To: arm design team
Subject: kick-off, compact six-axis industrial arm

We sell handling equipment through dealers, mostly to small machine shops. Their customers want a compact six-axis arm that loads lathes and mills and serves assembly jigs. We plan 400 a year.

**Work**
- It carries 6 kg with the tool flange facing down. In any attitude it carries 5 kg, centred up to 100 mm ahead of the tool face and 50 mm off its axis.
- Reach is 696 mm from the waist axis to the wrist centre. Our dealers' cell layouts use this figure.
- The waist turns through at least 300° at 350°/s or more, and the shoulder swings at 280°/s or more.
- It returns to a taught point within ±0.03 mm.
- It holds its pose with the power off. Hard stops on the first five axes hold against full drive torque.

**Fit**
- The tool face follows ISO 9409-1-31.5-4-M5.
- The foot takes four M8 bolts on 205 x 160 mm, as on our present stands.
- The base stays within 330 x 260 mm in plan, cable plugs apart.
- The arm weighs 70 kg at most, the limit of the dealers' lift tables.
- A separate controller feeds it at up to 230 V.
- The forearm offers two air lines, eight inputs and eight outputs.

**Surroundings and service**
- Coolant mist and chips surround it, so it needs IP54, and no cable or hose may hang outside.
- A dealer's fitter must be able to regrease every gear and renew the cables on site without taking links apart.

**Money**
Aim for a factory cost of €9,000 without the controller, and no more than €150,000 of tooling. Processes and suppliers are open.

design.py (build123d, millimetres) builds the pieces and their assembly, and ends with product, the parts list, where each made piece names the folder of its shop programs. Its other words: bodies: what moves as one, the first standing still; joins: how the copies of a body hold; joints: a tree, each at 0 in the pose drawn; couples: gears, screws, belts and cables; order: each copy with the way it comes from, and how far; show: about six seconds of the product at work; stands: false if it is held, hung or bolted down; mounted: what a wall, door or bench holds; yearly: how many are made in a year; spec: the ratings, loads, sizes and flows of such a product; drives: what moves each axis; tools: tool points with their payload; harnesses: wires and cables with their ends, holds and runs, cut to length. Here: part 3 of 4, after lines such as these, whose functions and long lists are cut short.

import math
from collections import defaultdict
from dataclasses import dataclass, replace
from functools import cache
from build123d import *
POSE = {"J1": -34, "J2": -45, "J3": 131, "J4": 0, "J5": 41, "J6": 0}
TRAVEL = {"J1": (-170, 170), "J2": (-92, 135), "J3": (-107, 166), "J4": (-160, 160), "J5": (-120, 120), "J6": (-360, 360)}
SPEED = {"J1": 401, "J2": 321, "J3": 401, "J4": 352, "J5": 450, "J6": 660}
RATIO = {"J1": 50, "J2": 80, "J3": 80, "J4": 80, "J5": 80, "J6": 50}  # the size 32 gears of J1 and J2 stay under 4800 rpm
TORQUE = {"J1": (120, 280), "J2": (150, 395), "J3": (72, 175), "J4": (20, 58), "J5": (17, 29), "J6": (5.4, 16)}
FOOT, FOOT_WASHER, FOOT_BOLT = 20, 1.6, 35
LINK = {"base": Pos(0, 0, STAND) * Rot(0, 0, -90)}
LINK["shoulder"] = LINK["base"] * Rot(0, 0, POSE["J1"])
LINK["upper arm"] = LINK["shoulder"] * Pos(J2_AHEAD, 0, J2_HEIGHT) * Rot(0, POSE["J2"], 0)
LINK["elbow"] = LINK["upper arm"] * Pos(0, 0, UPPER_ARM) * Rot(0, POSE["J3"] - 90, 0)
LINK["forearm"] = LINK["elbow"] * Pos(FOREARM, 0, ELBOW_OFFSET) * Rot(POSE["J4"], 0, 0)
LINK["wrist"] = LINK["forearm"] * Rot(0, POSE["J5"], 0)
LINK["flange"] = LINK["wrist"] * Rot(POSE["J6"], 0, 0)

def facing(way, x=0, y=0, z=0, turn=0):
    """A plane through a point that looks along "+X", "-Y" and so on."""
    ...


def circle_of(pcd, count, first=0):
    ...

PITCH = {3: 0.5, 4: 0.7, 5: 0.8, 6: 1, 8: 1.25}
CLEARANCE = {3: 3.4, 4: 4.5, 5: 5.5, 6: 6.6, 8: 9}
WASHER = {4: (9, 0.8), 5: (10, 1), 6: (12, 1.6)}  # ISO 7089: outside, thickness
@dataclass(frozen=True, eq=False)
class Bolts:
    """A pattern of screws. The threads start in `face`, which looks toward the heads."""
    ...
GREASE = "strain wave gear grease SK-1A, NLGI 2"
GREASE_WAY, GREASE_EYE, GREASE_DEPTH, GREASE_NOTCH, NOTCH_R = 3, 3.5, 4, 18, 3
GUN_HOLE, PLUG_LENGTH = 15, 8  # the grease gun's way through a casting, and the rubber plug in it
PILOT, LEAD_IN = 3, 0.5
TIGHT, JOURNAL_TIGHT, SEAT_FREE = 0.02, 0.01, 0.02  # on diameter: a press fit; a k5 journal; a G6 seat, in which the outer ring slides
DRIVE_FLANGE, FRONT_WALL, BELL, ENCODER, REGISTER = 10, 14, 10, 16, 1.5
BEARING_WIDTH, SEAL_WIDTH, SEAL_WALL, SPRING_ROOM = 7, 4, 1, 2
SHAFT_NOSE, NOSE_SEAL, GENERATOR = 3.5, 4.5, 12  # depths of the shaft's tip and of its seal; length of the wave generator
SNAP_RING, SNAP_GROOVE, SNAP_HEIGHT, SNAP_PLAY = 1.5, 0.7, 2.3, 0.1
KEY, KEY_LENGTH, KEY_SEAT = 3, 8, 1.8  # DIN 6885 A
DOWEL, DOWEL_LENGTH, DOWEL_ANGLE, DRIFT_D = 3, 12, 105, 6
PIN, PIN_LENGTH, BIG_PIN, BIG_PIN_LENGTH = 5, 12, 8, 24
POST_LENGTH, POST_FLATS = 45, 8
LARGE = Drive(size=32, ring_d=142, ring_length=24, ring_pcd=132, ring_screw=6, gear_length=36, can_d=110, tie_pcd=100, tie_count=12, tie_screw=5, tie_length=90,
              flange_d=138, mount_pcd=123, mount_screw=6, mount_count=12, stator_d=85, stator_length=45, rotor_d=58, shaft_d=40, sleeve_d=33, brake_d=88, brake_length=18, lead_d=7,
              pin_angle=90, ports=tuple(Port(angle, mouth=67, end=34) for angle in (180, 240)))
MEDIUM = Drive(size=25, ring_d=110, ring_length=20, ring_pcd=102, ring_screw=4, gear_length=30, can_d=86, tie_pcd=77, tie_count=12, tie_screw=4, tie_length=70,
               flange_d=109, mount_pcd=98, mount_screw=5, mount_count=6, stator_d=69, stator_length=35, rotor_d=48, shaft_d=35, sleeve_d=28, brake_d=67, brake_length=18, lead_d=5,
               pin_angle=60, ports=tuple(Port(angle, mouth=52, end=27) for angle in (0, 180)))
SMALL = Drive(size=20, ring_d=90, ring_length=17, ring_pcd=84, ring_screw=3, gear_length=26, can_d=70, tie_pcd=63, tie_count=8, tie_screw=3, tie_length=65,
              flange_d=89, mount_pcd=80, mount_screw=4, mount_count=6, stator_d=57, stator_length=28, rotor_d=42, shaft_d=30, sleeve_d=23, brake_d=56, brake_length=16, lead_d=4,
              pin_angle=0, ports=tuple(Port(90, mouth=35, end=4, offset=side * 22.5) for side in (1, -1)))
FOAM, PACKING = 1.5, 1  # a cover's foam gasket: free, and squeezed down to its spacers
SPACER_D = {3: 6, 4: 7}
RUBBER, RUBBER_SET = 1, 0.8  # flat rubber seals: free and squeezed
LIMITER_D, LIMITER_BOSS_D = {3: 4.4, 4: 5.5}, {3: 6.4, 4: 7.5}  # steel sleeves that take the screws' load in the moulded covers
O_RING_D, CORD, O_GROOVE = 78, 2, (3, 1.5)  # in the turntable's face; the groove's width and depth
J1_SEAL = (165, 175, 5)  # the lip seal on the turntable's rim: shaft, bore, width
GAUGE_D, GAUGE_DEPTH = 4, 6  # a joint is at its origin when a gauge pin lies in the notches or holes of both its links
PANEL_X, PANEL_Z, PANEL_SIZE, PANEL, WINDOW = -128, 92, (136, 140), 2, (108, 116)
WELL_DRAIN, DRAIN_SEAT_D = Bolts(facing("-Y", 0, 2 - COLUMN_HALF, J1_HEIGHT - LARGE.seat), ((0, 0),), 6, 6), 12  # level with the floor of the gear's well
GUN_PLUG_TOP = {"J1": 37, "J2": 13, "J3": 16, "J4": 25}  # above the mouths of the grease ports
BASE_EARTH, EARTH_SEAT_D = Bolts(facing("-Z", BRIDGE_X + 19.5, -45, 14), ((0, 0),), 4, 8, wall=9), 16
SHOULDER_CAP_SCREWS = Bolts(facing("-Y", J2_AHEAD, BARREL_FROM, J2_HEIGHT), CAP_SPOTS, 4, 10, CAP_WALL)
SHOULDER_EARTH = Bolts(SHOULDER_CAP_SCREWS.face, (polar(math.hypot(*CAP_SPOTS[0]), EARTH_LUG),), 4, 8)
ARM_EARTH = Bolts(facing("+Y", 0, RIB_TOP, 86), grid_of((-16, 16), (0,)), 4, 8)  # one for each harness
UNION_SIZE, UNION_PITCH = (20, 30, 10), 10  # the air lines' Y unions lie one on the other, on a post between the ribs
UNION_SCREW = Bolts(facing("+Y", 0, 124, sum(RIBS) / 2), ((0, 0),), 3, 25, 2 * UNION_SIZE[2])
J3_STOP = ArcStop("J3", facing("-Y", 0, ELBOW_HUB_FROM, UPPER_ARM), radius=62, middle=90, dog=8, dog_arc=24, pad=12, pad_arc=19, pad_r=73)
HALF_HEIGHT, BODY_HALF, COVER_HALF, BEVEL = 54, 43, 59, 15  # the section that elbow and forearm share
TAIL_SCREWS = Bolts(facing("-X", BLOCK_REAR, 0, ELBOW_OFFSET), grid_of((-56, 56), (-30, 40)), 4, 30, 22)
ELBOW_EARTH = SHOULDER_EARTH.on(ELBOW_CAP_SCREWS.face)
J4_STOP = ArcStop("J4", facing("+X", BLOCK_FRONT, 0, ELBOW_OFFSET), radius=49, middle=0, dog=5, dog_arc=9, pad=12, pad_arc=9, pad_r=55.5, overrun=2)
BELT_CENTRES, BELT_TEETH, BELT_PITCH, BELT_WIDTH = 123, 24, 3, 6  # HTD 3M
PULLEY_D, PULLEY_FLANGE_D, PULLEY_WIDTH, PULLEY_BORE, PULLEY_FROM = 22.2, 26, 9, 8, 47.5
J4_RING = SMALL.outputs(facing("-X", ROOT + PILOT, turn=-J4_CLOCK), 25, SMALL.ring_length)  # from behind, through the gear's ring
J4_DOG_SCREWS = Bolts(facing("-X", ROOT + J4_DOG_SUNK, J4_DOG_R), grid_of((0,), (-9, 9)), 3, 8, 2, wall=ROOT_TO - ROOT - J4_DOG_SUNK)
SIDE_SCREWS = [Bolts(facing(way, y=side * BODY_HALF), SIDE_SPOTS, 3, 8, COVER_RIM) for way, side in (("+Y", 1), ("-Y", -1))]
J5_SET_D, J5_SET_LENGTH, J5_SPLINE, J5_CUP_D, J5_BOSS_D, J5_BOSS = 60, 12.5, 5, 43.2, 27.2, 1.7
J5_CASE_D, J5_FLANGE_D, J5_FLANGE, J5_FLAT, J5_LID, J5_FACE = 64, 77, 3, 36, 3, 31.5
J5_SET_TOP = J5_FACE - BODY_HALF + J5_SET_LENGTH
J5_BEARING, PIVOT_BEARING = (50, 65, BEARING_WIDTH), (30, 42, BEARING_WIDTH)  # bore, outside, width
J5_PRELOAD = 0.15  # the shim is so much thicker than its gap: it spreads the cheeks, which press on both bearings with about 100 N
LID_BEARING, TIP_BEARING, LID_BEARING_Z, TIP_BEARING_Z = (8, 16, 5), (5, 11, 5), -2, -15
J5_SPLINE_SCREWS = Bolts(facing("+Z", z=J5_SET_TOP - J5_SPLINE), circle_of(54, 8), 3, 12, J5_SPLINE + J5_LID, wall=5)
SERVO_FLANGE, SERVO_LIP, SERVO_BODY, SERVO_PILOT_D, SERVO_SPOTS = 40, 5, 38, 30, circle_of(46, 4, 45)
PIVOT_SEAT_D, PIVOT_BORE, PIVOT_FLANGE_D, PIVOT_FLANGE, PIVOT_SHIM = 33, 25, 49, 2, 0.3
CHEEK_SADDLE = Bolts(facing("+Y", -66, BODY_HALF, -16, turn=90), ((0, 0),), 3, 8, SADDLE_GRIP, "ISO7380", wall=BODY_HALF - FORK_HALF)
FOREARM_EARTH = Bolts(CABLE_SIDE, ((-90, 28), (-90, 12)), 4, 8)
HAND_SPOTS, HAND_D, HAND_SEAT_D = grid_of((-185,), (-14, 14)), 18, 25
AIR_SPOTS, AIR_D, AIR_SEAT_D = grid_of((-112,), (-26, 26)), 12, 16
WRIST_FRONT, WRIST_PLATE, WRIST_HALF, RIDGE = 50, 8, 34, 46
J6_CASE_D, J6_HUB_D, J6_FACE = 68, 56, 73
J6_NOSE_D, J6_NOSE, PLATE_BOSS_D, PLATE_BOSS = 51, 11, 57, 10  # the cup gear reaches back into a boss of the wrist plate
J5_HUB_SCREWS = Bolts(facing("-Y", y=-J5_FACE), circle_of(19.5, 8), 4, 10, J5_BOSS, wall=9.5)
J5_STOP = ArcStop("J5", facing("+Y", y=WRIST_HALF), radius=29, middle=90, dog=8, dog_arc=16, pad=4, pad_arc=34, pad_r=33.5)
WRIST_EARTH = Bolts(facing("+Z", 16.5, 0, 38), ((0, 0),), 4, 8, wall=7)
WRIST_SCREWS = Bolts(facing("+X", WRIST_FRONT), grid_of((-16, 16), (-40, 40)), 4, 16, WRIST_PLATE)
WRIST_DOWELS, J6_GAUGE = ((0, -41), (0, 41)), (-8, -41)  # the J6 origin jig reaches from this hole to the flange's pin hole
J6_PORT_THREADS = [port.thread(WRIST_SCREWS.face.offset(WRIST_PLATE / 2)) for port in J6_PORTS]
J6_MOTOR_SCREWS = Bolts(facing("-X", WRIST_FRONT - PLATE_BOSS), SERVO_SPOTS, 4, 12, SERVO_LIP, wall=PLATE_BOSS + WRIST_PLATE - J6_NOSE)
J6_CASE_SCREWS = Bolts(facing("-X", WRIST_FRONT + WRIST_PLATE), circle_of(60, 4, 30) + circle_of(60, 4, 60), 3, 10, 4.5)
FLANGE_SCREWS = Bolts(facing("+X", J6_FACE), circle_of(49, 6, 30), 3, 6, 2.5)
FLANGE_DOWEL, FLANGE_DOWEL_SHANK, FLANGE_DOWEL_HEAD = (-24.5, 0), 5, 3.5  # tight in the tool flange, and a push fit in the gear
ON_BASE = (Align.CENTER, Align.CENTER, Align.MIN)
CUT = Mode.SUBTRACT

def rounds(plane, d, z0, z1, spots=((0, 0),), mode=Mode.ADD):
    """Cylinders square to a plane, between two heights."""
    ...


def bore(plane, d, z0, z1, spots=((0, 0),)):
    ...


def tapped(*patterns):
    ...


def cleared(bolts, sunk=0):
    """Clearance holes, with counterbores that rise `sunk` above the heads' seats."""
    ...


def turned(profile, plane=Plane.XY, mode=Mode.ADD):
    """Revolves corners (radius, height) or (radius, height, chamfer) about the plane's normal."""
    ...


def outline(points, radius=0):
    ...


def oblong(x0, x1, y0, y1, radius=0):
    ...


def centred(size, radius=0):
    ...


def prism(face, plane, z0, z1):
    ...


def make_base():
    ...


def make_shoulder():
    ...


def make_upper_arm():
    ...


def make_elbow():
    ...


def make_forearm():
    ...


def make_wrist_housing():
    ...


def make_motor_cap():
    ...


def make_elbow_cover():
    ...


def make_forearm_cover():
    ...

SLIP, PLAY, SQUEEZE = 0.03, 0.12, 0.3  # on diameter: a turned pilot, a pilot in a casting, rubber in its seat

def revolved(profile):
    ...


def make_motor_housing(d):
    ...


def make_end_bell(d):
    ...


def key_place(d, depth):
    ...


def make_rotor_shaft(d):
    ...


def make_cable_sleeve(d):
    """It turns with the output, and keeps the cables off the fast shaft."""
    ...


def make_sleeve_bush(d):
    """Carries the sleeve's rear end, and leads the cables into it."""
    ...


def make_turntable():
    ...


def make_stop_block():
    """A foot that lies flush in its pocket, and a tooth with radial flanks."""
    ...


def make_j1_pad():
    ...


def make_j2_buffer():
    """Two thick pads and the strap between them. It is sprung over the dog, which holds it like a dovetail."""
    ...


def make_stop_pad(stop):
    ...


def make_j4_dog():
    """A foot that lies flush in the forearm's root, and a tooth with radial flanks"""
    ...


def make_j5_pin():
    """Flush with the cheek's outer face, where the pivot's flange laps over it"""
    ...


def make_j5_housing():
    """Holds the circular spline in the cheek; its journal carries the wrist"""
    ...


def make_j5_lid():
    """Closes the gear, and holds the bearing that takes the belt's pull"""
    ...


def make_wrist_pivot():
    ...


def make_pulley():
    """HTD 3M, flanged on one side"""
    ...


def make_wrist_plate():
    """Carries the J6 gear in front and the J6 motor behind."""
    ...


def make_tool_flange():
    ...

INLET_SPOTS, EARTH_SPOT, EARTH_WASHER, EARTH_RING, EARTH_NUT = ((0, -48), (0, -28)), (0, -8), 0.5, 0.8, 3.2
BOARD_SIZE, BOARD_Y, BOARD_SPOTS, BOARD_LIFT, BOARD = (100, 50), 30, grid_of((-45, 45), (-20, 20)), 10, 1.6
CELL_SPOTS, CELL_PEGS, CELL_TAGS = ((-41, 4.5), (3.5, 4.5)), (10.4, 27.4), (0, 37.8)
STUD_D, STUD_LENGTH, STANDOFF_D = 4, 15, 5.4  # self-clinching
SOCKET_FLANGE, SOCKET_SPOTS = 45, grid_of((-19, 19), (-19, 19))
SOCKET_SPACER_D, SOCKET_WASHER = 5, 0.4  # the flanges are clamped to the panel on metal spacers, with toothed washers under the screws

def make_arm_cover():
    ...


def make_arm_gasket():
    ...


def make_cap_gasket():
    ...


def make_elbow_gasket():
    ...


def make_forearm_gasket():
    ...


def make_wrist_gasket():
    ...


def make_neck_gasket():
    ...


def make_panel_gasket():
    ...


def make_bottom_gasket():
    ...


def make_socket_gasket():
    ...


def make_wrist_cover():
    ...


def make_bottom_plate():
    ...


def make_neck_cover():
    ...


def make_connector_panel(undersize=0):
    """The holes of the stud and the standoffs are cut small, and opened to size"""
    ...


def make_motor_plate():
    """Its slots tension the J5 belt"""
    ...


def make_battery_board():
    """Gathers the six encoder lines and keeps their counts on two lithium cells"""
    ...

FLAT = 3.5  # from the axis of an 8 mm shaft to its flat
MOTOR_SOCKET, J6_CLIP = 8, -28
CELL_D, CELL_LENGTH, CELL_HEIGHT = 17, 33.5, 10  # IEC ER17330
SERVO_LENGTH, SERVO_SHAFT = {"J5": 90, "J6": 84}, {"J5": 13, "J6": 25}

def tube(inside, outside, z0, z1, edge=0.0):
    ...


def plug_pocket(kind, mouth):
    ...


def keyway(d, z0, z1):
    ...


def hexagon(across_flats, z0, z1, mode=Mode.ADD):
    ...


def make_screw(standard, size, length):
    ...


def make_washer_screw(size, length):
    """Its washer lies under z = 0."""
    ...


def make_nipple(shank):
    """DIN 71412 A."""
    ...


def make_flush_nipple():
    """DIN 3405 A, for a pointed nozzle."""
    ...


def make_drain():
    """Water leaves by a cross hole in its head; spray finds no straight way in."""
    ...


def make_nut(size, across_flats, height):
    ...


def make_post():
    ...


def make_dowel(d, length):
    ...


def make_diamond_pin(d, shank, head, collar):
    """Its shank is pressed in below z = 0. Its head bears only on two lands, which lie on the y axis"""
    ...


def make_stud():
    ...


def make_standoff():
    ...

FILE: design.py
def make_snap_ring(d):
    inside = d.shaft_d - 2 * SNAP_GROOVE
    with BuildPart() as ring:
        turned(tube(inside, inside + 2 * SNAP_HEIGHT, 0, SNAP_RING))
        add(prism(oblong(-d.shaft_d, 0, -1.5, 1.5), Plane.XY, 0, SNAP_RING), mode=CUT)
    return ring.part


def make_key():
    with BuildPart() as key:
        with BuildSketch():
            SlotOverall(KEY_LENGTH, KEY + TIGHT)
        extrude(amount=KEY)
    return key.part


def make_saddle():
    """A screw-down mount for a cable tie."""
    with BuildPart() as saddle:
        Box(9, 15, 5, align=ON_BASE)
        cleared(CHEEK_SADDLE.on(Plane.XY), sunk=4)
        with Locations((0, 5.2, 2.5), (0, -5.2, 2.5)):
            Box(9, 2.8, 1.5, mode=CUT)
    return saddle.part


def ring_threads(d):
    return d.outputs(Plane.XY, d.ring_length - 9, 0)


def make_gear_ring(d):
    """The crossed roller's outer ring with the hat-shaped flexspline, and the output flange with the seat of the shaft's front seal."""
    r, flex, hole, seal = (d.ring_d - PLAY) / 2, d.size * 1.25, d.sleeve_d / 2 + 0.05, d.seal_d / 2
    boss, floor = -NOSE_SEAL - SEAL_WIDTH - 0.5, 0.5 - SHAFT_NOSE
    with BuildPart() as ring:
        turned([(hole, 0, 0.3), (r, 0, 0.8), (r, -d.ring_length, LEAD_IN), (d.can_d / 2, -d.ring_length), (d.can_d / 2, -4), (flex, -4), (flex, 2 - d.gear_length), (flex - 1, 2 - d.gear_length),
                (flex - 1, -4), (seal + 2.5, -4), (seal + 2.5, boss), (seal, boss, LEAD_IN), (seal, -NOSE_SEAL), (seal - 2, -NOSE_SEAL), (seal - 2, floor), (hole, floor)])
        if d is SMALL:
            cleared(J4_RING.on(facing("-Z")))
        else:
            tapped(ring_threads(d))
        bore(Plane.XY, DOWEL, 0, -DOWEL_LENGTH / 2, [d.dowel])
    return ring.part


def make_gear_spline(d):
    """The circular spline with the crossed roller's inner ring."""
    with BuildPart() as spline:
        turned(tube(d.size * 2.5 + 0.4, d.can_d - 2 * SLIP, -d.gear_length, -4.05, 0.8))
        tapped(d.ties)
    return spline.part


def make_wave_generator(d):
    front, back = d.generator
    with BuildPart() as generator:
        turned(tube(d.shaft_d + 0.03, d.size * 2.5 - 2.1, -back, -front, 0.3))
        keyway(d, -back, -front)
        bore(Plane.XY, GREASE_WAY, -back, -front, circle_of((d.shaft_d + d.size * 2.5) / 2, 4, 45))  # grease passes to the far side
    return generator.part


def make_stator(d):
    """With the sleeved tail of its leads."""
    with BuildPart() as stator:
        turned(tube(d.rotor_d + 1, d.stator_d - 0.05, -d.stator_from - d.stator_length, -d.stator_from, LEAD_IN))
        rounds(Plane.XY, d.lead_d - 0.6, -d.stator_from - 5, -d.rear, [(0, d.lead_r)])
    return stator.part


def make_rotor(d):
    return revolved(tube(d.shaft_d + 3.05, d.rotor_d, 3 - d.stator_from - d.stator_length, -d.stator_from - 3, 0.3))


def make_drive_case(d, start, length, hub, socket=False):
    """The fixed part of a brake or an encoder. Its spigot centres it in the part before it."""
    r, room, register, z0, z1, slot = d.seal_d / 2, d.lead_r - 3.5, d.bearing_d / 2, -start, -start - length, 1.3 - hub[1]
    back = [(r, z1)] if socket else [(register, z1, 0.3), (register, z1 + REGISTER), (r, z1 + REGISTER)]
    with BuildPart() as case:
        turned([(r, z0 + REGISTER - 0.2), (register - SLIP / 2, z0 + REGISTER - 0.2, 0.3), (register - SLIP / 2, z0), (d.brake_d / 2, z0, LEAD_IN), (d.brake_d / 2, z1),
                *back, (r, slot), (room, slot), (room, slot + 4), (r, slot + 4)])
        cleared(d.brake_screws)
        bore(Plane.XY, d.lead_d - 0.2, z0, z1, [(0, d.lead_r)])
        if socket:
            add(prism(centred((10.5, 6.5)), encoder_mouth(d), -5, 0))
            plug_pocket("DF11 2x3", encoder_mouth(d))
            bore(d.encoder_screw.face, CLEARANCE[3], 0, d.brake_d)  # the key's way to the hub's set screw
    return case.part


def make_drive_disc(d, hub, keyed=False):
    """The turning part of a brake, on its key, or of an encoder, with its set screw."""
    r, outer, z0, z1 = (d.shaft_d + SLIP) / 2, d.journal_d / 2 + 3, -hub[0], -hub[1]
    with BuildPart() as disc:
        turned([(r, z0, 0.3), (outer, z0), (outer, z1 + 5.1), (d.lead_r - 4, z1 + 5.1), (d.lead_r - 4, z1 + 1.5), (outer, z1 + 1.5), (outer, z1), (r, z1)])
        if keyed:
            keyway(d, z1, z0)
        else:
            tapped(d.encoder_screw)
    return disc.part


def encoder_mouth(d):
    return facing("-Z", 0, -d.lead_r, -d.rear - 5)


def motor_mouth(d):
    return facing("-Z", 0, d.lead_r, -d.rear - MOTOR_SOCKET)


def make_motor_socket():
    with BuildPart() as socket:
        add(prism(centred((12.5, 9.5)), Plane.XY, -MOTOR_SOCKET, 0))
        plug_pocket("Micro-Fit 2x3", Plane.XY)
    return socket.part


def servo_mouths(joint):
    """Power and encoder sockets: J5's lie underneath and face the elbow, J6's lie on top and face the rear."""
    high = SERVO_BODY / 2 + 4
    if joint == "J5":
        return [facing("-X", -2, -high, z, turn=90) for z in (-32, -50)]
    return [facing("-Z", x, high, -30) for x in (6, -6)]


def make_servo(joint):
    """A 40 mm servo with brake and encoder; its flange is z = 0."""
    with BuildPart() as servo:
        add(prism(centred((SERVO_FLANGE, SERVO_FLANGE), 4), Plane.XY, -SERVO_LIP, 0))
        rounds(Plane.XY, SERVO_BODY, -SERVO_LENGTH[joint], -SERVO_LIP)
        turned(tube(12, SERVO_PILOT_D - SLIP, -1, 2.5, 0.3))
        for kind, mouth in zip(("Micro-Fit 2x3", "DF11 2x3"), servo_mouths(joint)):
            add(prism(centred((12, 10)), mouth, -8, 0))
            plug_pocket(kind, mouth)
        if joint == "J6":
            turned(tube(5.2, 11, -2.5, 2.5, 0.4), facing("+Z", 0, 24, J6_CLIP - J6_MOTOR_SCREWS.face.origin.X))  # clip for its leads
        bore(Plane.XY, PULLEY_BORE + 0.05, 0, -30)
        bore(Plane.XY, CLEARANCE[4], 0, -SERVO_LIP, SERVO_SPOTS)
    return servo.part


def flat_on_shaft(z0, z1):
    add(prism(oblong(FLAT, 6, -5, 5), Plane.XY, z0, z1), mode=CUT)


def make_servo_shaft(length):
    with BuildPart() as shaft:
        turned([(0, -30), (PULLEY_BORE / 2 - 0.005, -30), (PULLEY_BORE / 2 - 0.005, length, 0.3), (0, length)])
        flat_on_shaft(4, length)
    return shaft.part


# The J5 gear set is drawn from the cheek's outer face, in which it is sunk, the J6 gear from the wrist plate.
J6_LENGTH = J6_FACE - WRIST_FRONT - WRIST_PLATE
J6_CASE_THREADS = J6_CASE_SCREWS.on(facing("-Z"))
J6_HUB_THREADS = FLANGE_SCREWS.on(facing("+Z", z=J6_LENGTH))
J6_GENERATOR_SCREW = Bolts(facing("+X", FLAT + 3, 0, 3.5), ((0, 0),), 3, 3, standard="ISO4026", wall=3)


def make_j5_spline():
    with BuildPart() as spline:
        turned(tube(J5_CUP_D + 0.1, J5_SET_D - SEAT_FREE, J5_SET_TOP - J5_SPLINE, J5_SET_TOP, 0.3))
        cleared(J5_SPLINE_SCREWS)
    return spline.part


def make_j5_flexspline():
    face, hole, cup = J5_FACE - BODY_HALF, (TIP_BEARING[1] + SEAT_FREE) / 2, J5_CUP_D / 2
    floor, rim = face + J5_BOSS, J5_SET_TOP - 0.3
    with BuildPart() as flexspline:
        turned([(hole, face), (J5_BOSS_D / 2, face), (J5_BOSS_D / 2, floor - 0.5), (cup, floor - 0.5, 0.3), (cup, rim), (cup - 0.5, rim), (cup - 0.5, floor), (hole, floor)])
        cleared(J5_HUB_SCREWS.on(facing("+Z", z=face)))
    return flexspline.part


def make_j5_input():
    """A dished wave generator on its own shaft, which has a journal at each side."""
    end, cam, back, dish = PULLEY_FROM + PULLEY_WIDTH - BODY_HALF, J5_CUP_D / 2 - 0.55, J5_SET_TOP - J5_SPLINE - 1, LID_BEARING_Z - 0.5
    tip, shoulder, journal, past = (TIP_BEARING[0] + JOURNAL_TIGHT / 2) / 2, TIP_BEARING_Z + TIP_BEARING[2], (LID_BEARING[0] + JOURNAL_TIGHT / 2) / 2, LID_BEARING_Z + LID_BEARING[2]
    with BuildPart() as shaft:
        turned([(0, TIP_BEARING_Z), (tip, TIP_BEARING_Z, 0.3), (tip, shoulder), (tip + 0.8, shoulder), (tip + 0.8, back), (cam, back, 0.3), (cam, J5_SET_TOP - 0.5), (11, J5_SET_TOP - 0.5),
                (11, dish), (5, dish), (5, LID_BEARING_Z), (journal, LID_BEARING_Z), (journal, past), (journal - 0.01, past), (journal - 0.01, end, 0.3), (0, end)])
        flat_on_shaft(5, end)
    return shaft.part


def make_j6_case():
    top, hub, nose, back = J6_LENGTH - 2.5, J6_HUB_D / 2 + 0.01, (J6_NOSE_D - SLIP) / 2, 0.5 - J6_NOSE
    with BuildPart() as gear:
        turned([(19, back), (nose, back, LEAD_IN), (nose, 0), (J6_CASE_D / 2, 0, LEAD_IN), (J6_CASE_D / 2, top, 1), (hub, top), (hub, 8.5), (19, 8.5)])
        tapped(J6_CASE_THREADS)
    return gear.part


def make_j6_hub():
    hub, rim = (J6_HUB_D - SLIP) / 2, 1 - J6_NOSE
    with BuildPart() as output:
        turned([(0, J6_LENGTH), (hub, J6_LENGTH, LEAD_IN), (hub, 8.55), (18.9, 8.55), (18.9, rim), (17.9, rim), (17.9, 10), (0, 10)])
        tapped(J6_HUB_THREADS)
        bore(J6_HUB_THREADS.face, DOWEL, 0, -FLANGE_DOWEL_HEAD - 0.5, [FLANGE_DOWEL])
    return output.part


def make_j6_input():
    """The motor's shaft bottoms in its hub."""
    r, hub, back, floor = (PULLEY_BORE + SLIP) / 2, FLAT + 3, 1 - J6_NOSE, SERVO_SHAFT["J6"] - PLATE_BOSS - WRIST_PLATE
    with BuildPart() as generator:
        turned([(r, back, 0.3), (17.8, back), (17.8, back + 6, 0.3), (hub, back + 6), (hub, floor + 2), (0, floor + 2), (0, floor), (r, floor)])
        tapped(J6_GENERATOR_SCREW)
    return generator.part


def make_belt():
    with BuildPart() as belt:
        with BuildSketch():
            SlotCenterToCenter(BELT_CENTRES, PULLEY_D + 2.6)
            SlotCenterToCenter(BELT_CENTRES, PULLEY_D, mode=CUT)
        extrude(amount=BELT_WIDTH)
    return belt.part


SOCKET_THREADS = Bolts(facing("-Z"), SOCKET_SPOTS, 3, 8, PANEL + RUBBER_SET + SOCKET_WASHER, wall=4.5)
SOCKET_MOUTHS = [facing("-Z", 0, y, -6) for y in (-5, 5)]


def make_machine_socket(plugs):
    """A square-flanged round receptacle for a cable from the controller."""
    with BuildPart() as socket:
        add(prism(centred((SOCKET_FLANGE, SOCKET_FLANGE), 3), Plane.XY, 0, SOCKET_THREADS.wall))
        turned([(0, -6), (19, -6), (19, 8), (20.5, 8), (20.5, 24, 1), (17.5, 24), (17.5, 12), (0, 12)])
        rounds(Plane.XY, 1.6, 12, 20, circle_of(27, 18) + circle_of(18, 12) + circle_of(9, 6))
        tapped(SOCKET_THREADS)
        for kind, mouth in zip(plugs, SOCKET_MOUTHS):
            plug_pocket(kind, mouth)
    return socket.part


HAND_MOUTH = facing("+X", 4, 0, -20)


def make_hand_socket():
    with BuildPart() as socket:
        turned([(0, -25), (HAND_D / 2, -25, LEAD_IN), (HAND_D / 2, 0), (12, 0), (12, 2.5, 1), (8, 2.5), (8, 5, 1), (0, 5)])
        add(prism(centred((20, 11)), HAND_MOUTH, 0, 8), mode=CUT)
        plug_pocket("DF11 2x6", HAND_MOUTH)
    return socket.part


AIR_MOUTHS = [facing("-X", -AIR_D / 2, 0, z) for z in (-18, -26)]
UNION_MOUTHS = [facing("+Y", 0, UNION_SIZE[1] / 2, UNION_SIZE[2] / 2), *(facing("-Y", side * UNION_PITCH / 2, -UNION_SIZE[1] / 2, UNION_SIZE[2] / 2) for side in (-1, 1))]


def make_air_outlet():
    """A bulkhead branch elbow: two 4 mm tubes come in, and a 6 mm tube goes on."""
    with BuildPart() as outlet:
        turned([(0, -30), (AIR_D / 2, -30, LEAD_IN), (AIR_D / 2, 0), (7.75, 0), (7.75, 1.5), (5, 1.5), (5, 3), (3, 3), (3, -28.5), (0, -28.5)])
        for mouth in AIR_MOUTHS:
            bore(mouth, 4, 1, -5)
    return outlet.part


def make_air_union():
    """A Y union with a fixing hole, from a 6 mm tube to two of 4 mm."""
    (width, length, height), stem = UNION_SIZE, UNION_PITCH / 2
    side = [(stem, length / 2), (stem, length / 4), (width / 2, 0), (width / 2, -length / 2)]
    with BuildPart() as union:
        add(prism(outline([*side, *((-x, y) for x, y in side[::-1])], 1), Plane.XY, 0, height))
        for mouth, d in zip(UNION_MOUTHS, (6, 4, 4)):
            bore(mouth, d, 0, -11)
        bore(Plane.XY, CLEARANCE[UNION_SCREW.size], 0, height)
    return union.part


def make_air_inlet():
    """A bulkhead union for 6 mm tube."""
    with BuildPart() as inlet:
        hexagon(14, 0, 6)
        rounds(Plane.XY, 12, -12, 12)
        bore(Plane.XY, 6, -12, 12)
    return inlet.part


def make_cell():
    return revolved([(0, -CELL_LENGTH / 2), (CELL_D / 2, -CELL_LENGTH / 2, LEAD_IN), (CELL_D / 2, CELL_LENGTH / 2 - 1, LEAD_IN), (3, CELL_LENGTH / 2 - 1), (3, CELL_LENGTH / 2), (0, CELL_LENGTH / 2)])


def make_cell_holder():
    """Two lips close over the cell. Only its pip passes the shoulder at the plus end, so it goes in one way round."""
    shoulder = 1 - CELL_LENGTH / 2
    with BuildPart() as holder:
        Box(43, 19, CELL_HEIGHT + 3, align=ON_BASE)
        bore(facing("+X", z=CELL_HEIGHT), CELL_D, shoulder, CELL_LENGTH / 2)
        add(prism(oblong(-CELL_LENGTH / 2, shoulder, -3.3, 3.3), Plane.XY, CELL_HEIGHT - 3.3, CELL_HEIGHT + 3), mode=CUT)
        for d, xs in ((3, CELL_PEGS), (1.4, CELL_TAGS)):
            rounds(Plane.XY, d, -3, 0, [(x - sum(xs) / 2, 0) for x in xs])
        with Locations((-11, 0, 4), (11, 0, 4)):
            Box(10, 20, 10, align=ON_BASE, mode=CUT)
    return holder.part


def make_o_ring(inside, cord):
    with BuildPart() as ring:
        Torus((inside + cord) / 2, cord / 2)
    return ring.part


def make_hole_plug(d, length):
    r = d / 2 + SQUEEZE
    return revolved([(0, 0), (r, 0, LEAD_IN), (r, -length, LEAD_IN), (r - 1.5, -length), (r - 1.5, -1.5), (0, -1.5)])


# ---------------------------------------------------------------- parts list
WHITE = "#e4e4df paint"
PIECES, BUILDERS = {}, {}


def made(name, material, finish, build, *sizes):
    PIECES[name] = {"folder": name.lower().replace(" ", "_"), "material": material, "finish": finish}
    BUILDERS[name] = (build, sizes)


def bought(name, what, build, *sizes, **more):
    PIECES[name] = {"bought": what, **more}
    BUILDERS[name] = (build, sizes)


def threads_of(*patterns):
    return [{"male": False, "d": b.size, "pitch": PITCH[b.size], "from": list(top.position), "to": list(end.position)}
            for b in patterns for top, end in zip(b.places(), b.places(-b.thread_depth))]


def thread(male, d, pitch, z0, z1):
    return [{"male": male, "d": d, "pitch": pitch, "from": [0, 0, z0], "to": [0, 0, z1]}]


made("Base", "aluminium A356", WHITE, make_base)
made("Shoulder", "aluminium A356", WHITE, make_shoulder)
made("Upper arm", "aluminium A356", WHITE, make_upper_arm)  # heat-treated to T6
made("Elbow", "aluminium A356", WHITE, make_elbow)
made("Forearm", "aluminium A356", WHITE, make_forearm)  # heat-treated to T6
made("Wrist housing", "aluminium A356", WHITE, make_wrist_housing)
made("Motor cap", "PC-ABS V0", "#e4e4df plastic", make_motor_cap)
made("Elbow cover", "PC-ABS V0", "#e4e4df plastic", make_elbow_cover)
made("Forearm cover", "PC-ABS V0", "#e4e4df plastic", make_forearm_cover)
made("Turntable", "steel C45", "nickel", make_turntable)
made("Stop block", "steel C45", "blackened steel", make_stop_block)
made("J1 stop pad", "rubber NBR", "black rubber", make_j1_pad)  # 90 Shore A
# The buffer and pads of J2 to J5 are 95 Shore A, and are renewed after a crash.
made("J2 buffer", "rubber NBR", "black rubber", make_j2_buffer)
for stop in (J3_STOP, J4_STOP, J5_STOP):
    made(f"{stop.joint} stop pad", "rubber NBR", "black rubber", make_stop_pad, stop)
made("J4 stop dog", "alloy steel 42CrMo4", "blackened steel", make_j4_dog)
made("J5 stop pin", "steel C45", "blackened steel", make_j5_pin)
made("J5 housing", "steel C45", "blackened steel", make_j5_housing)
made("J5 lid", "steel C45", "blackened steel", make_j5_lid)
made("Wrist pivot", "steel C45", "blackened steel", make_wrist_pivot)
made("Pulley", "aluminium 6061-T6", "aluminium", make_pulley)
made("Wrist plate", "aluminium 6061-T6", "aluminium", make_wrist_plate)
made("Tool flange", "steel C45", "steel", make_tool_flange)
made("Arm cover", "stainless steel 304", "stainless steel", make_arm_cover)
made("Socket gasket", "rubber NBR", "black rubber", make_socket_gasket)
for name, build in (("Arm", make_arm_gasket), ("Bottom", make_bottom_gasket), ("Panel", make_panel_gasket), ("Neck", make_neck_gasket), ("Cap", make_cap_gasket),
                    ("Elbow", make_elbow_gasket), ("Forearm", make_forearm_gasket), ("Wrist", make_wrist_gasket)):
    made(f"{name} gasket", "foam", "grey rubber", build)  # closed-cell EPDM
made("Bottom plate", "steel DC01", "zinc steel", make_bottom_plate)
made("Neck cover", "steel DC01", WHITE, make_neck_cover)
made("Wrist cover", "steel DC01", WHITE, make_wrist_cover)
made("Connector panel", "steel DC01", "zinc steel", make_connector_panel)
made("Motor plate", "steel DC01", "zinc steel", make_motor_plate)
made("Battery board", "FR4", "green plastic", make_battery_board)

STEEL = {"material": "steel", "finish": "steel"}
BLACK = {"material": "PA6", "finish": "black plastic"}
NICKEL = {"material": "brass", "finish": "nickel"}
DRIVES = {"J1": LARGE, "J2": LARGE, "J3": MEDIUM, "J4": SMALL}
# motor watts, rated N m and amps; brake N m; grams of gear, motor, brake and encoder
RATING = {32: (750, 3.6, 5, 4, 3100, 1450, 620, 150), 25: (450, 1.5, 2.9, 1.6, 1550, 720, 360, 100), 20: (200, 0.64, 1.4, 0.5, 900, 340, 190, 65)}
BEARING = {50: "6810", 40: "6808", 35: "6807", 30: "6806", 8: "688", 5: "685"}


def make_bearing_ring(fit_d, parting, groove, width):
    """The balls are a ridge on the inner ring, which runs in the outer ring's groove"""
    race = [(parting / 2 + depth, width * share) for depth, share in ((0, 1), (0, 0.7), (groove, 0.65), (groove, 0.35), (0, 0.3), (0, 0))]
    return revolved([(fit_d / 2, 0, 0.3), (fit_d / 2, width, 0.3), *race])


def bearing(name, sizes, kind, grams):
    inside, outside, width = sizes
    what, parting, groove = f"ball bearing {BEARING[inside]}-{kind}, {inside} x {outside} x {width}", inside + (outside - inside) / 3, (outside - inside) / 6
    bought(f"{name} outer", what, make_bearing_ring, outside, parting + 0.05, groove, width, **STEEL, grams=round(0.5 * grams, 1))
    bought(f"{name} inner", what, make_bearing_ring, inside, parting, groove, width, **STEEL, grams=round(0.5 * grams, 1))


for d in (LARGE, MEDIUM, SMALL):
    watts, torque, _, holds, _, motor_g, brake_g, encoder_g = RATING[d.size]
    motor = f"frameless servo motor {d.stator_d} x {d.stator_length}, 200 V {watts} W, {torque} N m"
    brake, encoder = f"spring-applied hollow brake 24 V 7 W, {holds} N m", f"hollow absolute encoder 5 V, 17 bit, bore {d.shaft_d}"
    made(f"Motor housing {d.size}", "steel C45", "blackened steel", make_motor_housing, d)
    made(f"End bell {d.size}", "steel C45", "blackened steel", make_end_bell, d)
    made(f"Rotor shaft {d.size}", "steel C45", "steel", make_rotor_shaft, d)
    made(f"Cable sleeve {d.size}", "stainless steel 304", "stainless steel", make_cable_sleeve, d)
    made(f"Sleeve bush {d.size}", "brass C360", "brass", make_sleeve_bush, d)
    bought(f"Stator {d.size}", motor, make_stator, d, material="steel", finish="copper", grams=round(0.75 * motor_g))
    bought(f"Rotor {d.size}", motor, make_rotor, d, **STEEL, grams=round(0.25 * motor_g))
    bought(f"Brake {d.size}", brake, make_drive_case, d, d.bell_end, d.brake_length, d.brake_hub, material="steel", finish="zinc steel", grams=round(0.85 * brake_g))
    bought(f"Brake disc {d.size}", brake, make_drive_disc, d, d.brake_hub, True, **STEEL, grams=round(0.15 * brake_g))
    bought(f"Encoder {d.size}", encoder, make_drive_case, d, d.rear - ENCODER, ENCODER, d.encoder_hub, True, material="aluminium", finish="black paint", grams=round(0.7 * encoder_g))
    bought(f"Encoder disc {d.size}", encoder, make_drive_disc, d, d.encoder_hub, material="aluminium", finish="aluminium", grams=round(0.3 * encoder_g), threads=threads_of(d.encoder_screw))
    bearing(f"Bearing {d.shaft_d}", (d.shaft_d, d.bearing_d, BEARING_WIDTH), "2RZ/C3", 0.85 * d.shaft_d)
    bought(f"Wave spring {d.bearing_d}", f"wave washer for a {d.bearing_d} mm bearing, 3.5 high free, 100 N at {SPRING_ROOM}", revolved, tube(d.seal_d, d.bearing_d - 0.4, 0, SPRING_ROOM + 0.2),
           material="spring steel", finish="steel", grams=1.5, flexible=True)
    bought(f"Snap ring {d.shaft_d}", f"snap ring (circlip) SW {d.shaft_d} for shafts", make_snap_ring, d, material="spring steel", finish="blackened steel", grams=3, flexible=True)
    bought(f"Shaft seal {d.shaft_d}", f"radial lip seal {d.shaft_d} x {d.seal_d} x {SEAL_WIDTH}", revolved, tube(d.shaft_d - 2 * SQUEEZE, d.seal_d + SQUEEZE, 0, SEAL_WIDTH, 0.4), material="rubber FKM", finish="black rubber", grams=3)
for joint, d in DRIVES.items():
    gear, grams = f"strain wave reducer with sealed crossed roller bearing, hollow, high-torque type, size {d.size}, {RATIO[joint]}:1, packed with {GREASE}", RATING[d.size][4]
    bought(f"{joint} flexspline", gear, make_gear_ring, d, **STEEL, grams=round(0.5 * grams), threads=[] if d is SMALL else threads_of(ring_threads(d)))
    bought(f"{joint} circular spline", gear, make_gear_spline, d, **STEEL, grams=round(0.38 * grams), threads=threads_of(d.ties))
    bought(f"{joint} wave generator", gear, make_wave_generator, d, **STEEL, grams=round(0.12 * grams))
for joint, watts, grams, shaft in (("J5", 100, 520, "shaft shortened to"), ("J6", 50, 440, "oil seal, standard shaft")):
    servo = f"AC servo motor 40 mm, 200 V {watts} W, with 24 V brake and absolute encoder, {shaft} {SERVO_SHAFT[joint]} mm with a flat"
    bought(f"{joint} motor", servo, make_servo, joint, material="aluminium", finish="black paint", grams=grams)
    bought(f"{joint} motor shaft", servo, make_servo_shaft, SERVO_SHAFT[joint], **STEEL, grams=20)
J5_GEAR = f"flat strain wave reducer, component set, size 17, {J5_SET_D} x {J5_SET_LENGTH}, {RATIO['J5']}:1, wave generator with shaft, packed at assembly with {GREASE}"
J6_GEAR = f"cup-type strain wave reducer with sealed crossed roller bearing, size 14, {RATIO['J6']}:1, packed with {GREASE}"
bought("J5 circular spline", J5_GEAR, make_j5_spline, **STEEL, grams=48)
bought("J5 flexspline", J5_GEAR, make_j5_flexspline, **STEEL, grams=12)
bought("J5 wave generator", J5_GEAR, make_j5_input, **STEEL, grams=50)
bought("J6 circular spline", J6_GEAR, make_j6_case, **STEEL, grams=270, threads=threads_of(J6_CASE_THREADS))
bought("J6 flexspline", J6_GEAR, make_j6_hub, **STEEL, grams=120, threads=threads_of(J6_HUB_THREADS))
bought("J6 wave generator", J6_GEAR, make_j6_input, **STEEL, grams=50, threads=threads_of(J6_GENERATOR_SCREW))
bearing("Wrist bearing", J5_BEARING, "2RS/C4", 52)
bearing("Pivot bearing", PIVOT_BEARING, "2RS/C4", 26)
bearing("Lid bearing", LID_BEARING, "2RS/C3", 4)
bearing("Tip bearing", TIP_BEARING, "2Z/C3", 2)
bought("Pivot shim", f"shim ring {PIVOT_BEARING[0]} x {PIVOT_SEAT_D} x {PIVOT_SHIM}, picked {J5_PRELOAD} over the measured gap to preload the wrist's bearings", revolved, tube(PIVOT_BEARING[0] + 0.05, PIVOT_SEAT_D - 0.1, 0, PIVOT_SHIM), **STEEL, grams=0.3)
bought("Belt", f"timing belt HTD {2 * BELT_CENTRES + BELT_TEETH * BELT_PITCH}-{BELT_PITCH}M-{BELT_WIDTH}", make_belt, material="rubber CR", finish="black rubber", grams=5)
bought("Key", f"parallel key DIN 6885 A {KEY} x {KEY} x {KEY_LENGTH}", make_key, **STEEL, grams=0.7)
for name, d, length in (("Dowel", DOWEL, DOWEL_LENGTH), ("Pin", PIN, PIN_LENGTH), ("Big pin", BIG_PIN, BIG_PIN_LENGTH)):
    bought(name, f"ISO2338 {d}x{length}", make_dowel, d, length)  # hardened, as to ISO 8734
for name, d, shank, head, collar in (("Diamond dowel", DOWEL, DOWEL_LENGTH / 2, DOWEL_LENGTH / 2, False), ("Flange dowel", DOWEL, FLANGE_DOWEL_SHANK, FLANGE_DOWEL_HEAD, True),
                                     ("Diamond pin", PIN, PIN_LENGTH / 2 - 0.5, PIN_LENGTH / 2, True), ("Big diamond pin", BIG_PIN, BIG_PIN_LENGTH / 2 - 1, BIG_PIN_LENGTH / 2, True)):
    bought(name, f"{'collared' if collar else 'straight'} diamond locating pin {d} x {shank + head:g}, hardened, shank n6", make_diamond_pin, d, shank, head, collar,
           **STEEL, grams=round(d * d * (shank + head) / 200, 1))
bought("J1 seal", "radial lip seal {} x {} x {}, lip outward".format(*J1_SEAL), revolved, tube(J1_SEAL[0] - 3 * SQUEEZE, J1_SEAL[1] + SQUEEZE, 0, J1_SEAL[2], 0.4), material="rubber NBR", finish="black rubber", grams=25)
bought("Drain plug", "labyrinth drain plug M6, IP55", make_drain, **NICKEL, grams=3, threads=thread(True, 6, PITCH[6], 0, -WELL_DRAIN.length))
for name, shank in (("Grease nipple", 0), ("Long grease nipple", 15.5)):
    bought(name, f"grease nipple DIN 71412 A M6 x 1, {13 + shank} long", make_nipple, shank, material="steel", finish="zinc steel", grams=round(2 + shank / 5), threads=thread(True, 6, PITCH[6], 0, -5))
bought("Flush grease nipple", "grease nipple DIN 3405 A M4", make_flush_nipple, material="steel", finish="zinc steel", grams=0.7, threads=thread(True, 4, PITCH[4], 0, -3))
for size in (4, 6):
    bought(f"Relief plug M{size}", f"socket screw plug M{size} x {size - 1}, coated with sealant", make_screw, "ISO4026", size, size - 1, material="steel", finish="zinc steel", grams=round(size ** 3 / 300, 1),
           threads=thread(True, size, PITCH[size], 0, 1 - size))
bought("Foot washer", "ISO7089 M8", revolved, tube(8.4, 16, 0, FOOT_WASHER))
bought("Earth nut", "ISO4032 M4", make_nut, 4, 7, EARTH_NUT)
bought("Toothed washer", "toothed lock washer DIN 6797 A 4.3", revolved, tube(4.3, 8, 0, EARTH_WASHER), **STEEL, grams=0.2)
bought("Toothed washer M3", "toothed lock washer DIN 6797 A 3.2", revolved, tube(3.2, 6, 0, SOCKET_WASHER), **STEEL, grams=0.05)
bought("Socket spacer", f"spacer ring 3.2 x {SOCKET_SPACER_D} x {RUBBER_SET}", revolved, tube(3.2, SOCKET_SPACER_D, 0, RUBBER_SET), **NICKEL, grams=0.1)
bought("Earth stud", f"STUD M{STUD_D}x{STUD_LENGTH}", make_stud)
bought("Board spacer", f"blind self-clinching standoff M3 x {PANEL + BOARD_LIFT}", make_standoff, material="steel", finish="zinc steel", grams=2,
       threads=thread(False, 3, PITCH[3], PANEL + BOARD_LIFT, PANEL + BOARD_LIFT - 6))
bought("Tie post", f"steel hexagon spacer M5 x {POST_LENGTH}, male and female", make_post, material="steel", finish="zinc steel", grams=19, threads=thread(True, 5, PITCH[5], 0, -LARGE.post.length))
bought("Tie mount", "screw-down cable tie mount", make_saddle, **BLACK, grams=0.6)
bought("Motor socket", "Micro-Fit 2x3 receptacle, 600 V", make_motor_socket, material="PA6", finish="white plastic", grams=1)
bought("Power socket", "circular receptacle CN1, 36 pins and earth, 250 V 7 A", make_machine_socket, ("Micro-Fit 2x9", "Micro-Fit 2x10"), material="aluminium", finish="nickel", grams=80, threads=threads_of(SOCKET_THREADS))

bought("Signal socket", "circular receptacle CN2, 36 pins and shell contacts, keyed B", make_machine_socket, ("DF11 2x12", "DF11 2x8"), material="aluminium", finish="nickel", grams=80, threads=threads_of(SOCKET_THREADS))
bought("Hand socket", "bulkhead receptacle M18 x 1, 12 pins, with cap", make_hand_socket, **BLACK, grams=9, threads=thread(True, HAND_D, 1, 0, -14.5))
bought("Hand socket nut", "bulkhead nut M18 x 1", make_nut, HAND_D, 21, 4, **NICKEL, grams=4, threads=thread(False, HAND_D, 1, 0, 4))
bought("Air outlet", "bulkhead branch elbow M12 x 1, two 4 mm tubes to one of 6 mm", make_air_outlet, material="PA6", finish="white plastic", grams=5, threads=thread(True, AIR_D, 1, 0, -15))
bought("Air inlet", "bulkhead union M12 x 1 for 6 mm tube", make_air_inlet, **NICKEL, grams=18, threads=thread(True, 12, 1, 0, -12))
bought("Air union", "push-in Y union, one 6 mm tube to two of 4 mm", make_air_union, material="PA6", finish="white plastic", grams=6)
bought("Air fitting nut", "bulkhead nut M12 x 1", make_nut, 12, 14, 4, **NICKEL, grams=2, threads=thread(False, 12, 1, 0, 4))
bought("Hole plug", "rubber sealing plug for a 15 mm hole", make_hole_plug, GUN_HOLE, PLUG_LENGTH, material="rubber EPDM", finish="white plastic", grams=0.8)
bought("Gauge hole plug", f"rubber sealing plug for a {GAUGE_D} mm hole", make_hole_plug, GAUGE_D, PLUG_LENGTH, material="rubber EPDM", finish="black rubber", grams=0.1)
for size, outside in ((12, 15.5), (18, 24)):
    bought(f"Sealing washer M{size}", f"rubber sealing washer {size} x {outside} x {RUBBER}", revolved, tube(size, outside, 0, RUBBER), material="rubber NBR", finish="black rubber", grams=0.1)
for size, outside in SPACER_D.items():
    bought(f"Gasket spacer M{size}", f"spacer ring {size + 0.2} x {outside} x {PACKING}", revolved, tube(size + 0.2, outside, 0, PACKING), **NICKEL, grams=0.2)
for name, bolts in (("Motor cap", SHOULDER_CAP_SCREWS), ("Elbow cover", TAIL_SCREWS), ("Forearm cover", SIDE_SCREWS[0])):
    sizes = CLEARANCE[bolts.size], LIMITER_D[bolts.size], 0, bolts.grip + PACKING
    bought(f"{name} limiter", f"split compression limiter M{bolts.size} x {sizes[3]}", revolved, tube(*sizes), material="spring steel", finish="zinc steel", grams=round(0.06 * sizes[3], 1))
bought("O-ring", f"O-ring {O_RING_D} x {CORD}", make_o_ring, O_RING_D, CORD, material="rubber NBR", finish="black rubber", grams=1)
bought("Cell holder", "board holder for one 2/3 A cell", make_cell_holder, **BLACK, grams=4)
bought("Cell", "lithium thionyl chloride primary cell ER17330, 3.6 V", make_cell, material="steel", finish="blue plastic", grams=13)

# ---------------------------------------------------------------- how it goes together
PLACES, BODIES, JOINS, ORDER = defaultdict(list), {name: [] for name in LINK}, [], []
JOINTS, COUPLES, MOTORS, FITTED = [], [], [], {}
EARTH_SCREWS = {"base": BASE_EARTH, "shoulder": SHOULDER_EARTH, "upper arm": ARM_EARTH, "elbow": ELBOW_EARTH, "forearm": FOREARM_EARTH, "wrist": WRIST_EARTH}
EARTHED = defaultdict(list)
DOWN = (0, 0, -1)
# Screws go in with threadlocker, but those of the plastic covers and the earth screws go in dry; the earth seats are masked from paint.
# The drives' rings, the J5 housing and lid and the wrist plate are bedded in liquid gasket, which is not drawn


def point(place, *local):
    return [round(v, 3) for v in (place * Pos(*local)).position]


def heading(place, local=(0, 0, 1)):
    return [round(v, 6) for v in (place * Pos(*local)).position - place.position]


def copy_of(name, body, place):
    PLACES[name].append(place)
    BODIES.setdefault(body, []).append(f"{name}-{len(PLACES[name])}")
    return BODIES[body][-1]


def put(steps, copies, place, way=(0, 0, 1), travel=40):
    steps.append({"put": copies, "from": heading(place, way), "travel": travel})


def from_the_side(steps, place, move):
    """The last step's pieces come in sideways first."""
    step = steps[-1]
    way, travel = step.pop("from"), step.pop("travel")
    step["path"] = [[travel * v for v in way], heading(place, move)]


def fit(steps, name, body, place, way=(0, 0, 1), travel=40, **joined):
    """Puts one piece in from a side of its own frame; press= or glue= names what holds it."""
    copy = copy_of(name, body, place)
    put(steps, [copy], place, way, travel)
    JOINS.extend([copy, other, how] for how, other in joined.items())
    return copy


def fit_group(steps, name, own_steps, place, way=(0, 0, 1), travel=60):
    own_steps[0] = {"put": own_steps[0]["put"]}
    ORDER.append({"group": name, "steps": own_steps})
    put(steps, ["@" + name], place, way, travel)


def screw_in(steps, bolts, body, frame=None, name=None):
    frame = frame or LINK[body]
    name = name or {"ISO4762": "Cap screw", "ISO7380": "Button screw", "ISO4026": "Set screw"}[bolts.standard] + f" M{bolts.size}x{bolts.length}"
    bought(name, f"{bolts.standard} M{bolts.size}x{bolts.length}", make_screw, bolts.standard, bolts.size, bolts.length, finish="blackened steel")
    copies = [copy_of(name, body, frame * place) for place in bolts.places(bolts.grip)]
    put(steps, copies, frame * bolts.face.location, travel=bolts.length + 5)
    return copies


def fit_each(steps, name, body, places, travel=10):
    put(steps, [copy_of(name, body, place) for place in places], places[0], travel=travel)


def fit_pin_pair(steps, names, body, face, spots, length, into, travel=40):
    """A round pin and a diamond pin, pressed half way into a face. The diamond's lands lie square to the line between the two, so both bear torque"""
    (x0, y0), (x1, y1) = spots
    for name, spot, z in zip(names, spots, (-length / 2, 0)):
        fit(steps, name, body, face * Pos(*spot, z) * Rot(0, 0, math.degrees(math.atan2(y1 - y0, x1 - x0))), travel=travel, press=into)


def fit_bearing(steps, name, place, outer_body, inner_body, way=(0, 0, 1), travel=70):
    rings = [copy_of(f"{name} outer", outer_body, place), copy_of(f"{name} inner", inner_body, place)]
    put(steps, rings, place, way, travel)
    return rings


def fit_pads(steps, stop, body, casting):
    for place, way in zip(stop.pad_places(), (1, -1)):
        fit(steps, f"{stop.joint} stop pad", body, LINK[body] * place, (0, 0, way), 20, glue=casting)


def bolt_drive(steps, bolts, body):
    name, washer = f"Drive screw M{bolts.size}x{bolts.length}", WASHER[bolts.size][1]
    bought(name, f"socket cap screw M{bolts.size} x {bolts.length}, 12.9, with a captive hardened washer", make_washer_screw, bolts.size, bolts.length,
           material="steel", finish="blackened steel", grams=round(bolts.size ** 2 * bolts.length / 100, 1), threads=thread(True, bolts.size, PITCH[bolts.size], -washer, -bolts.length))
    fit_each(steps, name, body, [LINK[body] * place for place in bolts.places(bolts.grip + washer)], bolts.length + 5)


def fit_ports(steps, mouths, body, nipple, frame=None):
    for name, mouth in zip((nipple, f"Relief plug M{mouths[1].size}"), mouths):
        fit(steps, name, body, (frame or LINK[body]) * mouth.face.location, travel=60)


def fit_drive_ports(steps, joint, body, output, casting):
    """They go in through the casting, whose holes are then plugged. The nipple of J3 is long, and stands in the open."""
    mouths, long = DRIVES[joint].port_threads(output), joint == "J3"
    fit_ports(steps, mouths, body, "Long grease nipple" if long else "Grease nipple")
    for mouth in mouths[long:]:
        fit(steps, "Hole plug", body, LINK[body] * mouth.places(GUN_PLUG_TOP[joint])[0], press=casting)


def hinge(name, on, moves, place, axis=(0, 0, 1)):
    limits = {"range": [end - POSE[name] for end in TRAVEL[name]]} if name in TRAVEL else {}
    JOINTS.append({"name": name, "type": "hinge", "on": on, "moves": moves, "at": point(place, 0, 0, 0), "axis": heading(place, axis), **limits})


def geared(joint, ratio, stator, rotor):
    COUPLES.append({"follows": f"{joint} input", "drive": joint, "ratio": ratio, "between": [f"{joint} wave generator-1", f"{joint} flexspline-1"], "unit": True})
    MOTORS.append({"joint": joint, "by": [stator, rotor], "rated": TORQUE[joint][0], "peak": TORQUE[joint][1], "speed": SPEED[joint], "brake": True})


def fit_keyed_hub(steps, d, fast, at, shaft, copies, way):
    """A hub on its key, between two snap rings: the wave generator from the front (1), or the brake from behind (-1)."""
    key, (first, last) = (d.keys[0], d.snap_rings[1::-1]) if way > 0 else (d.keys[1], d.snap_rings[3:])
    fit(steps, f"Snap ring {d.shaft_d}", fast, at * Pos(0, 0, -first), (0, 0, way))
    fit(steps, "Key", fast, at * key_place(d, key), travel=10, press=shaft)
    put(steps, copies, at, (0, 0, way))
    fit(steps, f"Snap ring {d.shaft_d}", fast, at * Pos(0, 0, -last), (0, 0, way))


def build_motor(joint, body, at):
    """Both bearings are pressed on the shaft by their inner rings. The front outer ring is bonded and locates the rotor; the rear one slides on a wave spring."""
    d, fast, steps, rotor_steps = DRIVES[joint], f"{joint} input", [], []
    front_at, rear_at = at * Pos(0, 0, -d.gear_length - FRONT_WALL), at * Pos(0, 0, PILOT - d.can_end - BEARING_WIDTH)
    shaft = fit(rotor_steps, f"Rotor shaft {d.size}", fast, at)
    rotor = fit(rotor_steps, f"Rotor {d.size}", fast, at, DOWN, 100, glue=shaft)
    front = fit_bearing(rotor_steps, f"Bearing {d.shaft_d}", front_at, body, fast)
    fit(rotor_steps, f"Snap ring {d.shaft_d}", fast, at * Pos(0, 0, -d.bearing_ring), travel=70)  # takes the wave generator's thrust in braking
    rear = fit_bearing(rotor_steps, f"Bearing {d.shaft_d}", rear_at, body, fast, DOWN)
    housing = fit(steps, f"Motor housing {d.size}", body, at)
    fit_pin_pair(steps, ("Pin", "Diamond pin"), body, at * facing("-Z", z=-d.seat).location, [(x, -y) for x, y in d.mount_pins], PIN_LENGTH, housing, 70)
    fit(steps, f"Shaft seal {d.shaft_d}", body, at * Pos(0, 0, -d.gear_length - SEAL_WALL - SEAL_WIDTH), DOWN, 70, press=housing)
    stator = fit(steps, f"Stator {d.size}", body, at, DOWN, 60, glue=housing)
    fit_group(steps, f"{joint} rotor", rotor_steps, at, DOWN, 150)
    JOINS.extend([[front[1], shaft, "press"], [rear[1], shaft, "press"], [front[0], housing, "glue"]])
    fit(steps, f"Wave spring {d.bearing_d}", body, rear_at * Pos(0, 0, -SPRING_ROOM), DOWN, 60)
    fit(steps, f"End bell {d.size}", body, at, DOWN, 60)
    fit_keyed_hub(steps, d, fast, at, shaft, [copy_of(f"{joint} wave generator", fast, at)], 1)
    hinge(fast, body, fast, front_at)
    # J3's motor rides on the link that it moves
    geared(joint, RATIO[joint] * (1 if joint == "J3" else -1), stator, rotor)
    return steps, shaft


def build_gear(joint, body, at, moved, ring_at):
    d, steps = DRIVES[joint], []
    ring = copy_of(f"{joint} flexspline", moved, ring_at)
    put(steps, [copy_of(f"{joint} circular spline", body, at), ring], at)
    fit(steps, f"Shaft seal {d.shaft_d}", moved, ring_at * Pos(0, 0, -NOSE_SEAL - SEAL_WIDTH), DOWN, press=ring)
    fit(steps, f"Cable sleeve {d.size}", moved, ring_at, DOWN, glue=ring)
    fit(steps, "Diamond dowel", moved, ring_at * Pos(*d.dowel) * Rot(0, 0, DOWEL_ANGLE), travel=15, press=ring)  # the pilot centres the link; this only clocks it
    return steps


def build_drive(into, joint, body, output, moved, ring_face):
    """Builds a hollow drive on the bench and slides it into its casting. J4 is built on the forearm."""
    d, at, ring_at, fast = DRIVES[joint], LINK[body] * output.location, LINK[moved] * ring_face.location, f"{joint} input"
    motor_steps, shaft = build_motor(joint, body, at)
    gear_steps = build_gear(joint, body, at, moved, ring_at)
    if joint == "J4":
        steps = []
        fit(steps, "Forearm", moved, LINK[moved])
        bolt_on("J4 stop dog", moved, J4_DOG_SCREWS, steps)
        fit_group(steps, "J4 gear", gear_steps, at, DOWN)
        screw_in(steps, J4_RING, moved)
        fit_group(steps, "J4 motor", motor_steps, at, DOWN, 130)
    else:
        steps = motor_steps
        fit_group(steps, f"{joint} gear", gear_steps, at, travel=160)
    screw_in(steps, d.ties, body, at)
    fit_keyed_hub(steps, d, fast, at, shaft, [copy_of(f"Brake {d.size}", body, at), copy_of(f"Brake disc {d.size}", fast, at)], -1)
    encoder = copy_of(f"Encoder {d.size}", body, at)
    put(steps, [encoder, copy_of(f"Encoder disc {d.size}", fast, at)], at, DOWN)
    screw_in(steps, d.brake_screws, body, at)
    screw_in(steps, d.encoder_screw, fast, at)
    steps[-1]["travel"] = 30
    fit(steps, f"Sleeve bush {d.size}", body, at, DOWN, glue=encoder)
    socket = fit(steps, "Motor socket", body, at * motor_mouth(d).location, travel=10, glue=encoder)  # crimped to the stator's leads, in an adhesive clip
    if joint in ("J2", "J3"):
        fit(steps, "Tie post", body, at * d.post.places()[0], travel=60)
    fit_group(into, f"{joint} drive", steps, at, travel=190)
    FITTED[joint, "power"], FITTED[joint, "encoder"] = (socket, at * motor_mouth(d).location), (encoder, at * encoder_mouth(d).location)


def fit_servo(steps, joint, body, shaft_body, at):
    parts = [copy_of(f"{joint} motor", body, at), copy_of(f"{joint} motor shaft", shaft_body, at)]
    put(steps, parts, at, DOWN)
    for use, mouth in zip(("power", "encoder"), servo_mouths(joint)):
        FITTED[joint, use] = (parts[0], at * mouth.location)
    geared(joint, -RATIO[joint], *parts)


def build_wrist():
    link, steps = LINK["wrist"], []
    back = link * WRIST_SCREWS.face.location
    front, face = back * Pos(0, 0, WRIST_PLATE), LINK["flange"] * FLANGE_SCREWS.face.location
    fit(steps, "Wrist plate", "wrist", link)
    fit_ports(steps, J6_PORT_THREADS, "wrist", "Flush grease nipple")
    fit_servo(steps, "J6", "wrist", "J6 input", back * Pos(0, 0, -PLATE_BOSS))
    screw_in(steps, J6_MOTOR_SCREWS, "wrist")
    fit(steps, "J6 wave generator", "J6 input", front)
    screw_in(steps, J6_GENERATOR_SCREW, "J6 input", front)
    put(steps, [copy_of("J6 circular spline", "wrist", front), copy_of("J6 flexspline", "flange", front)], front)
    screw_in(steps, J6_CASE_SCREWS, "wrist")
    # the dowel is pressed in on the bench, so that the gear's bearing takes none of the force
    flange_steps = []
    flange = fit(flange_steps, "Tool flange", "flange", face)
    fit(flange_steps, "Flange dowel", "flange", face * facing("-Z", *FLANGE_DOWEL).location, travel=15, press=flange)
    fit_group(steps, "tool flange", flange_steps, face, travel=40)
    screw_in(steps, FLANGE_SCREWS, "flange")
    fit_pin_pair(ORDER, ("Dowel", "Flange dowel"), "wrist", back, WRIST_DOWELS, DOWEL_LENGTH, "Wrist housing-1", 15)
    fit_group(ORDER, "J6 drive", steps, back, travel=110)
    screw_in(ORDER, WRIST_SCREWS, "wrist")
    hinge("J6 input", "wrist", "J6 input", back)
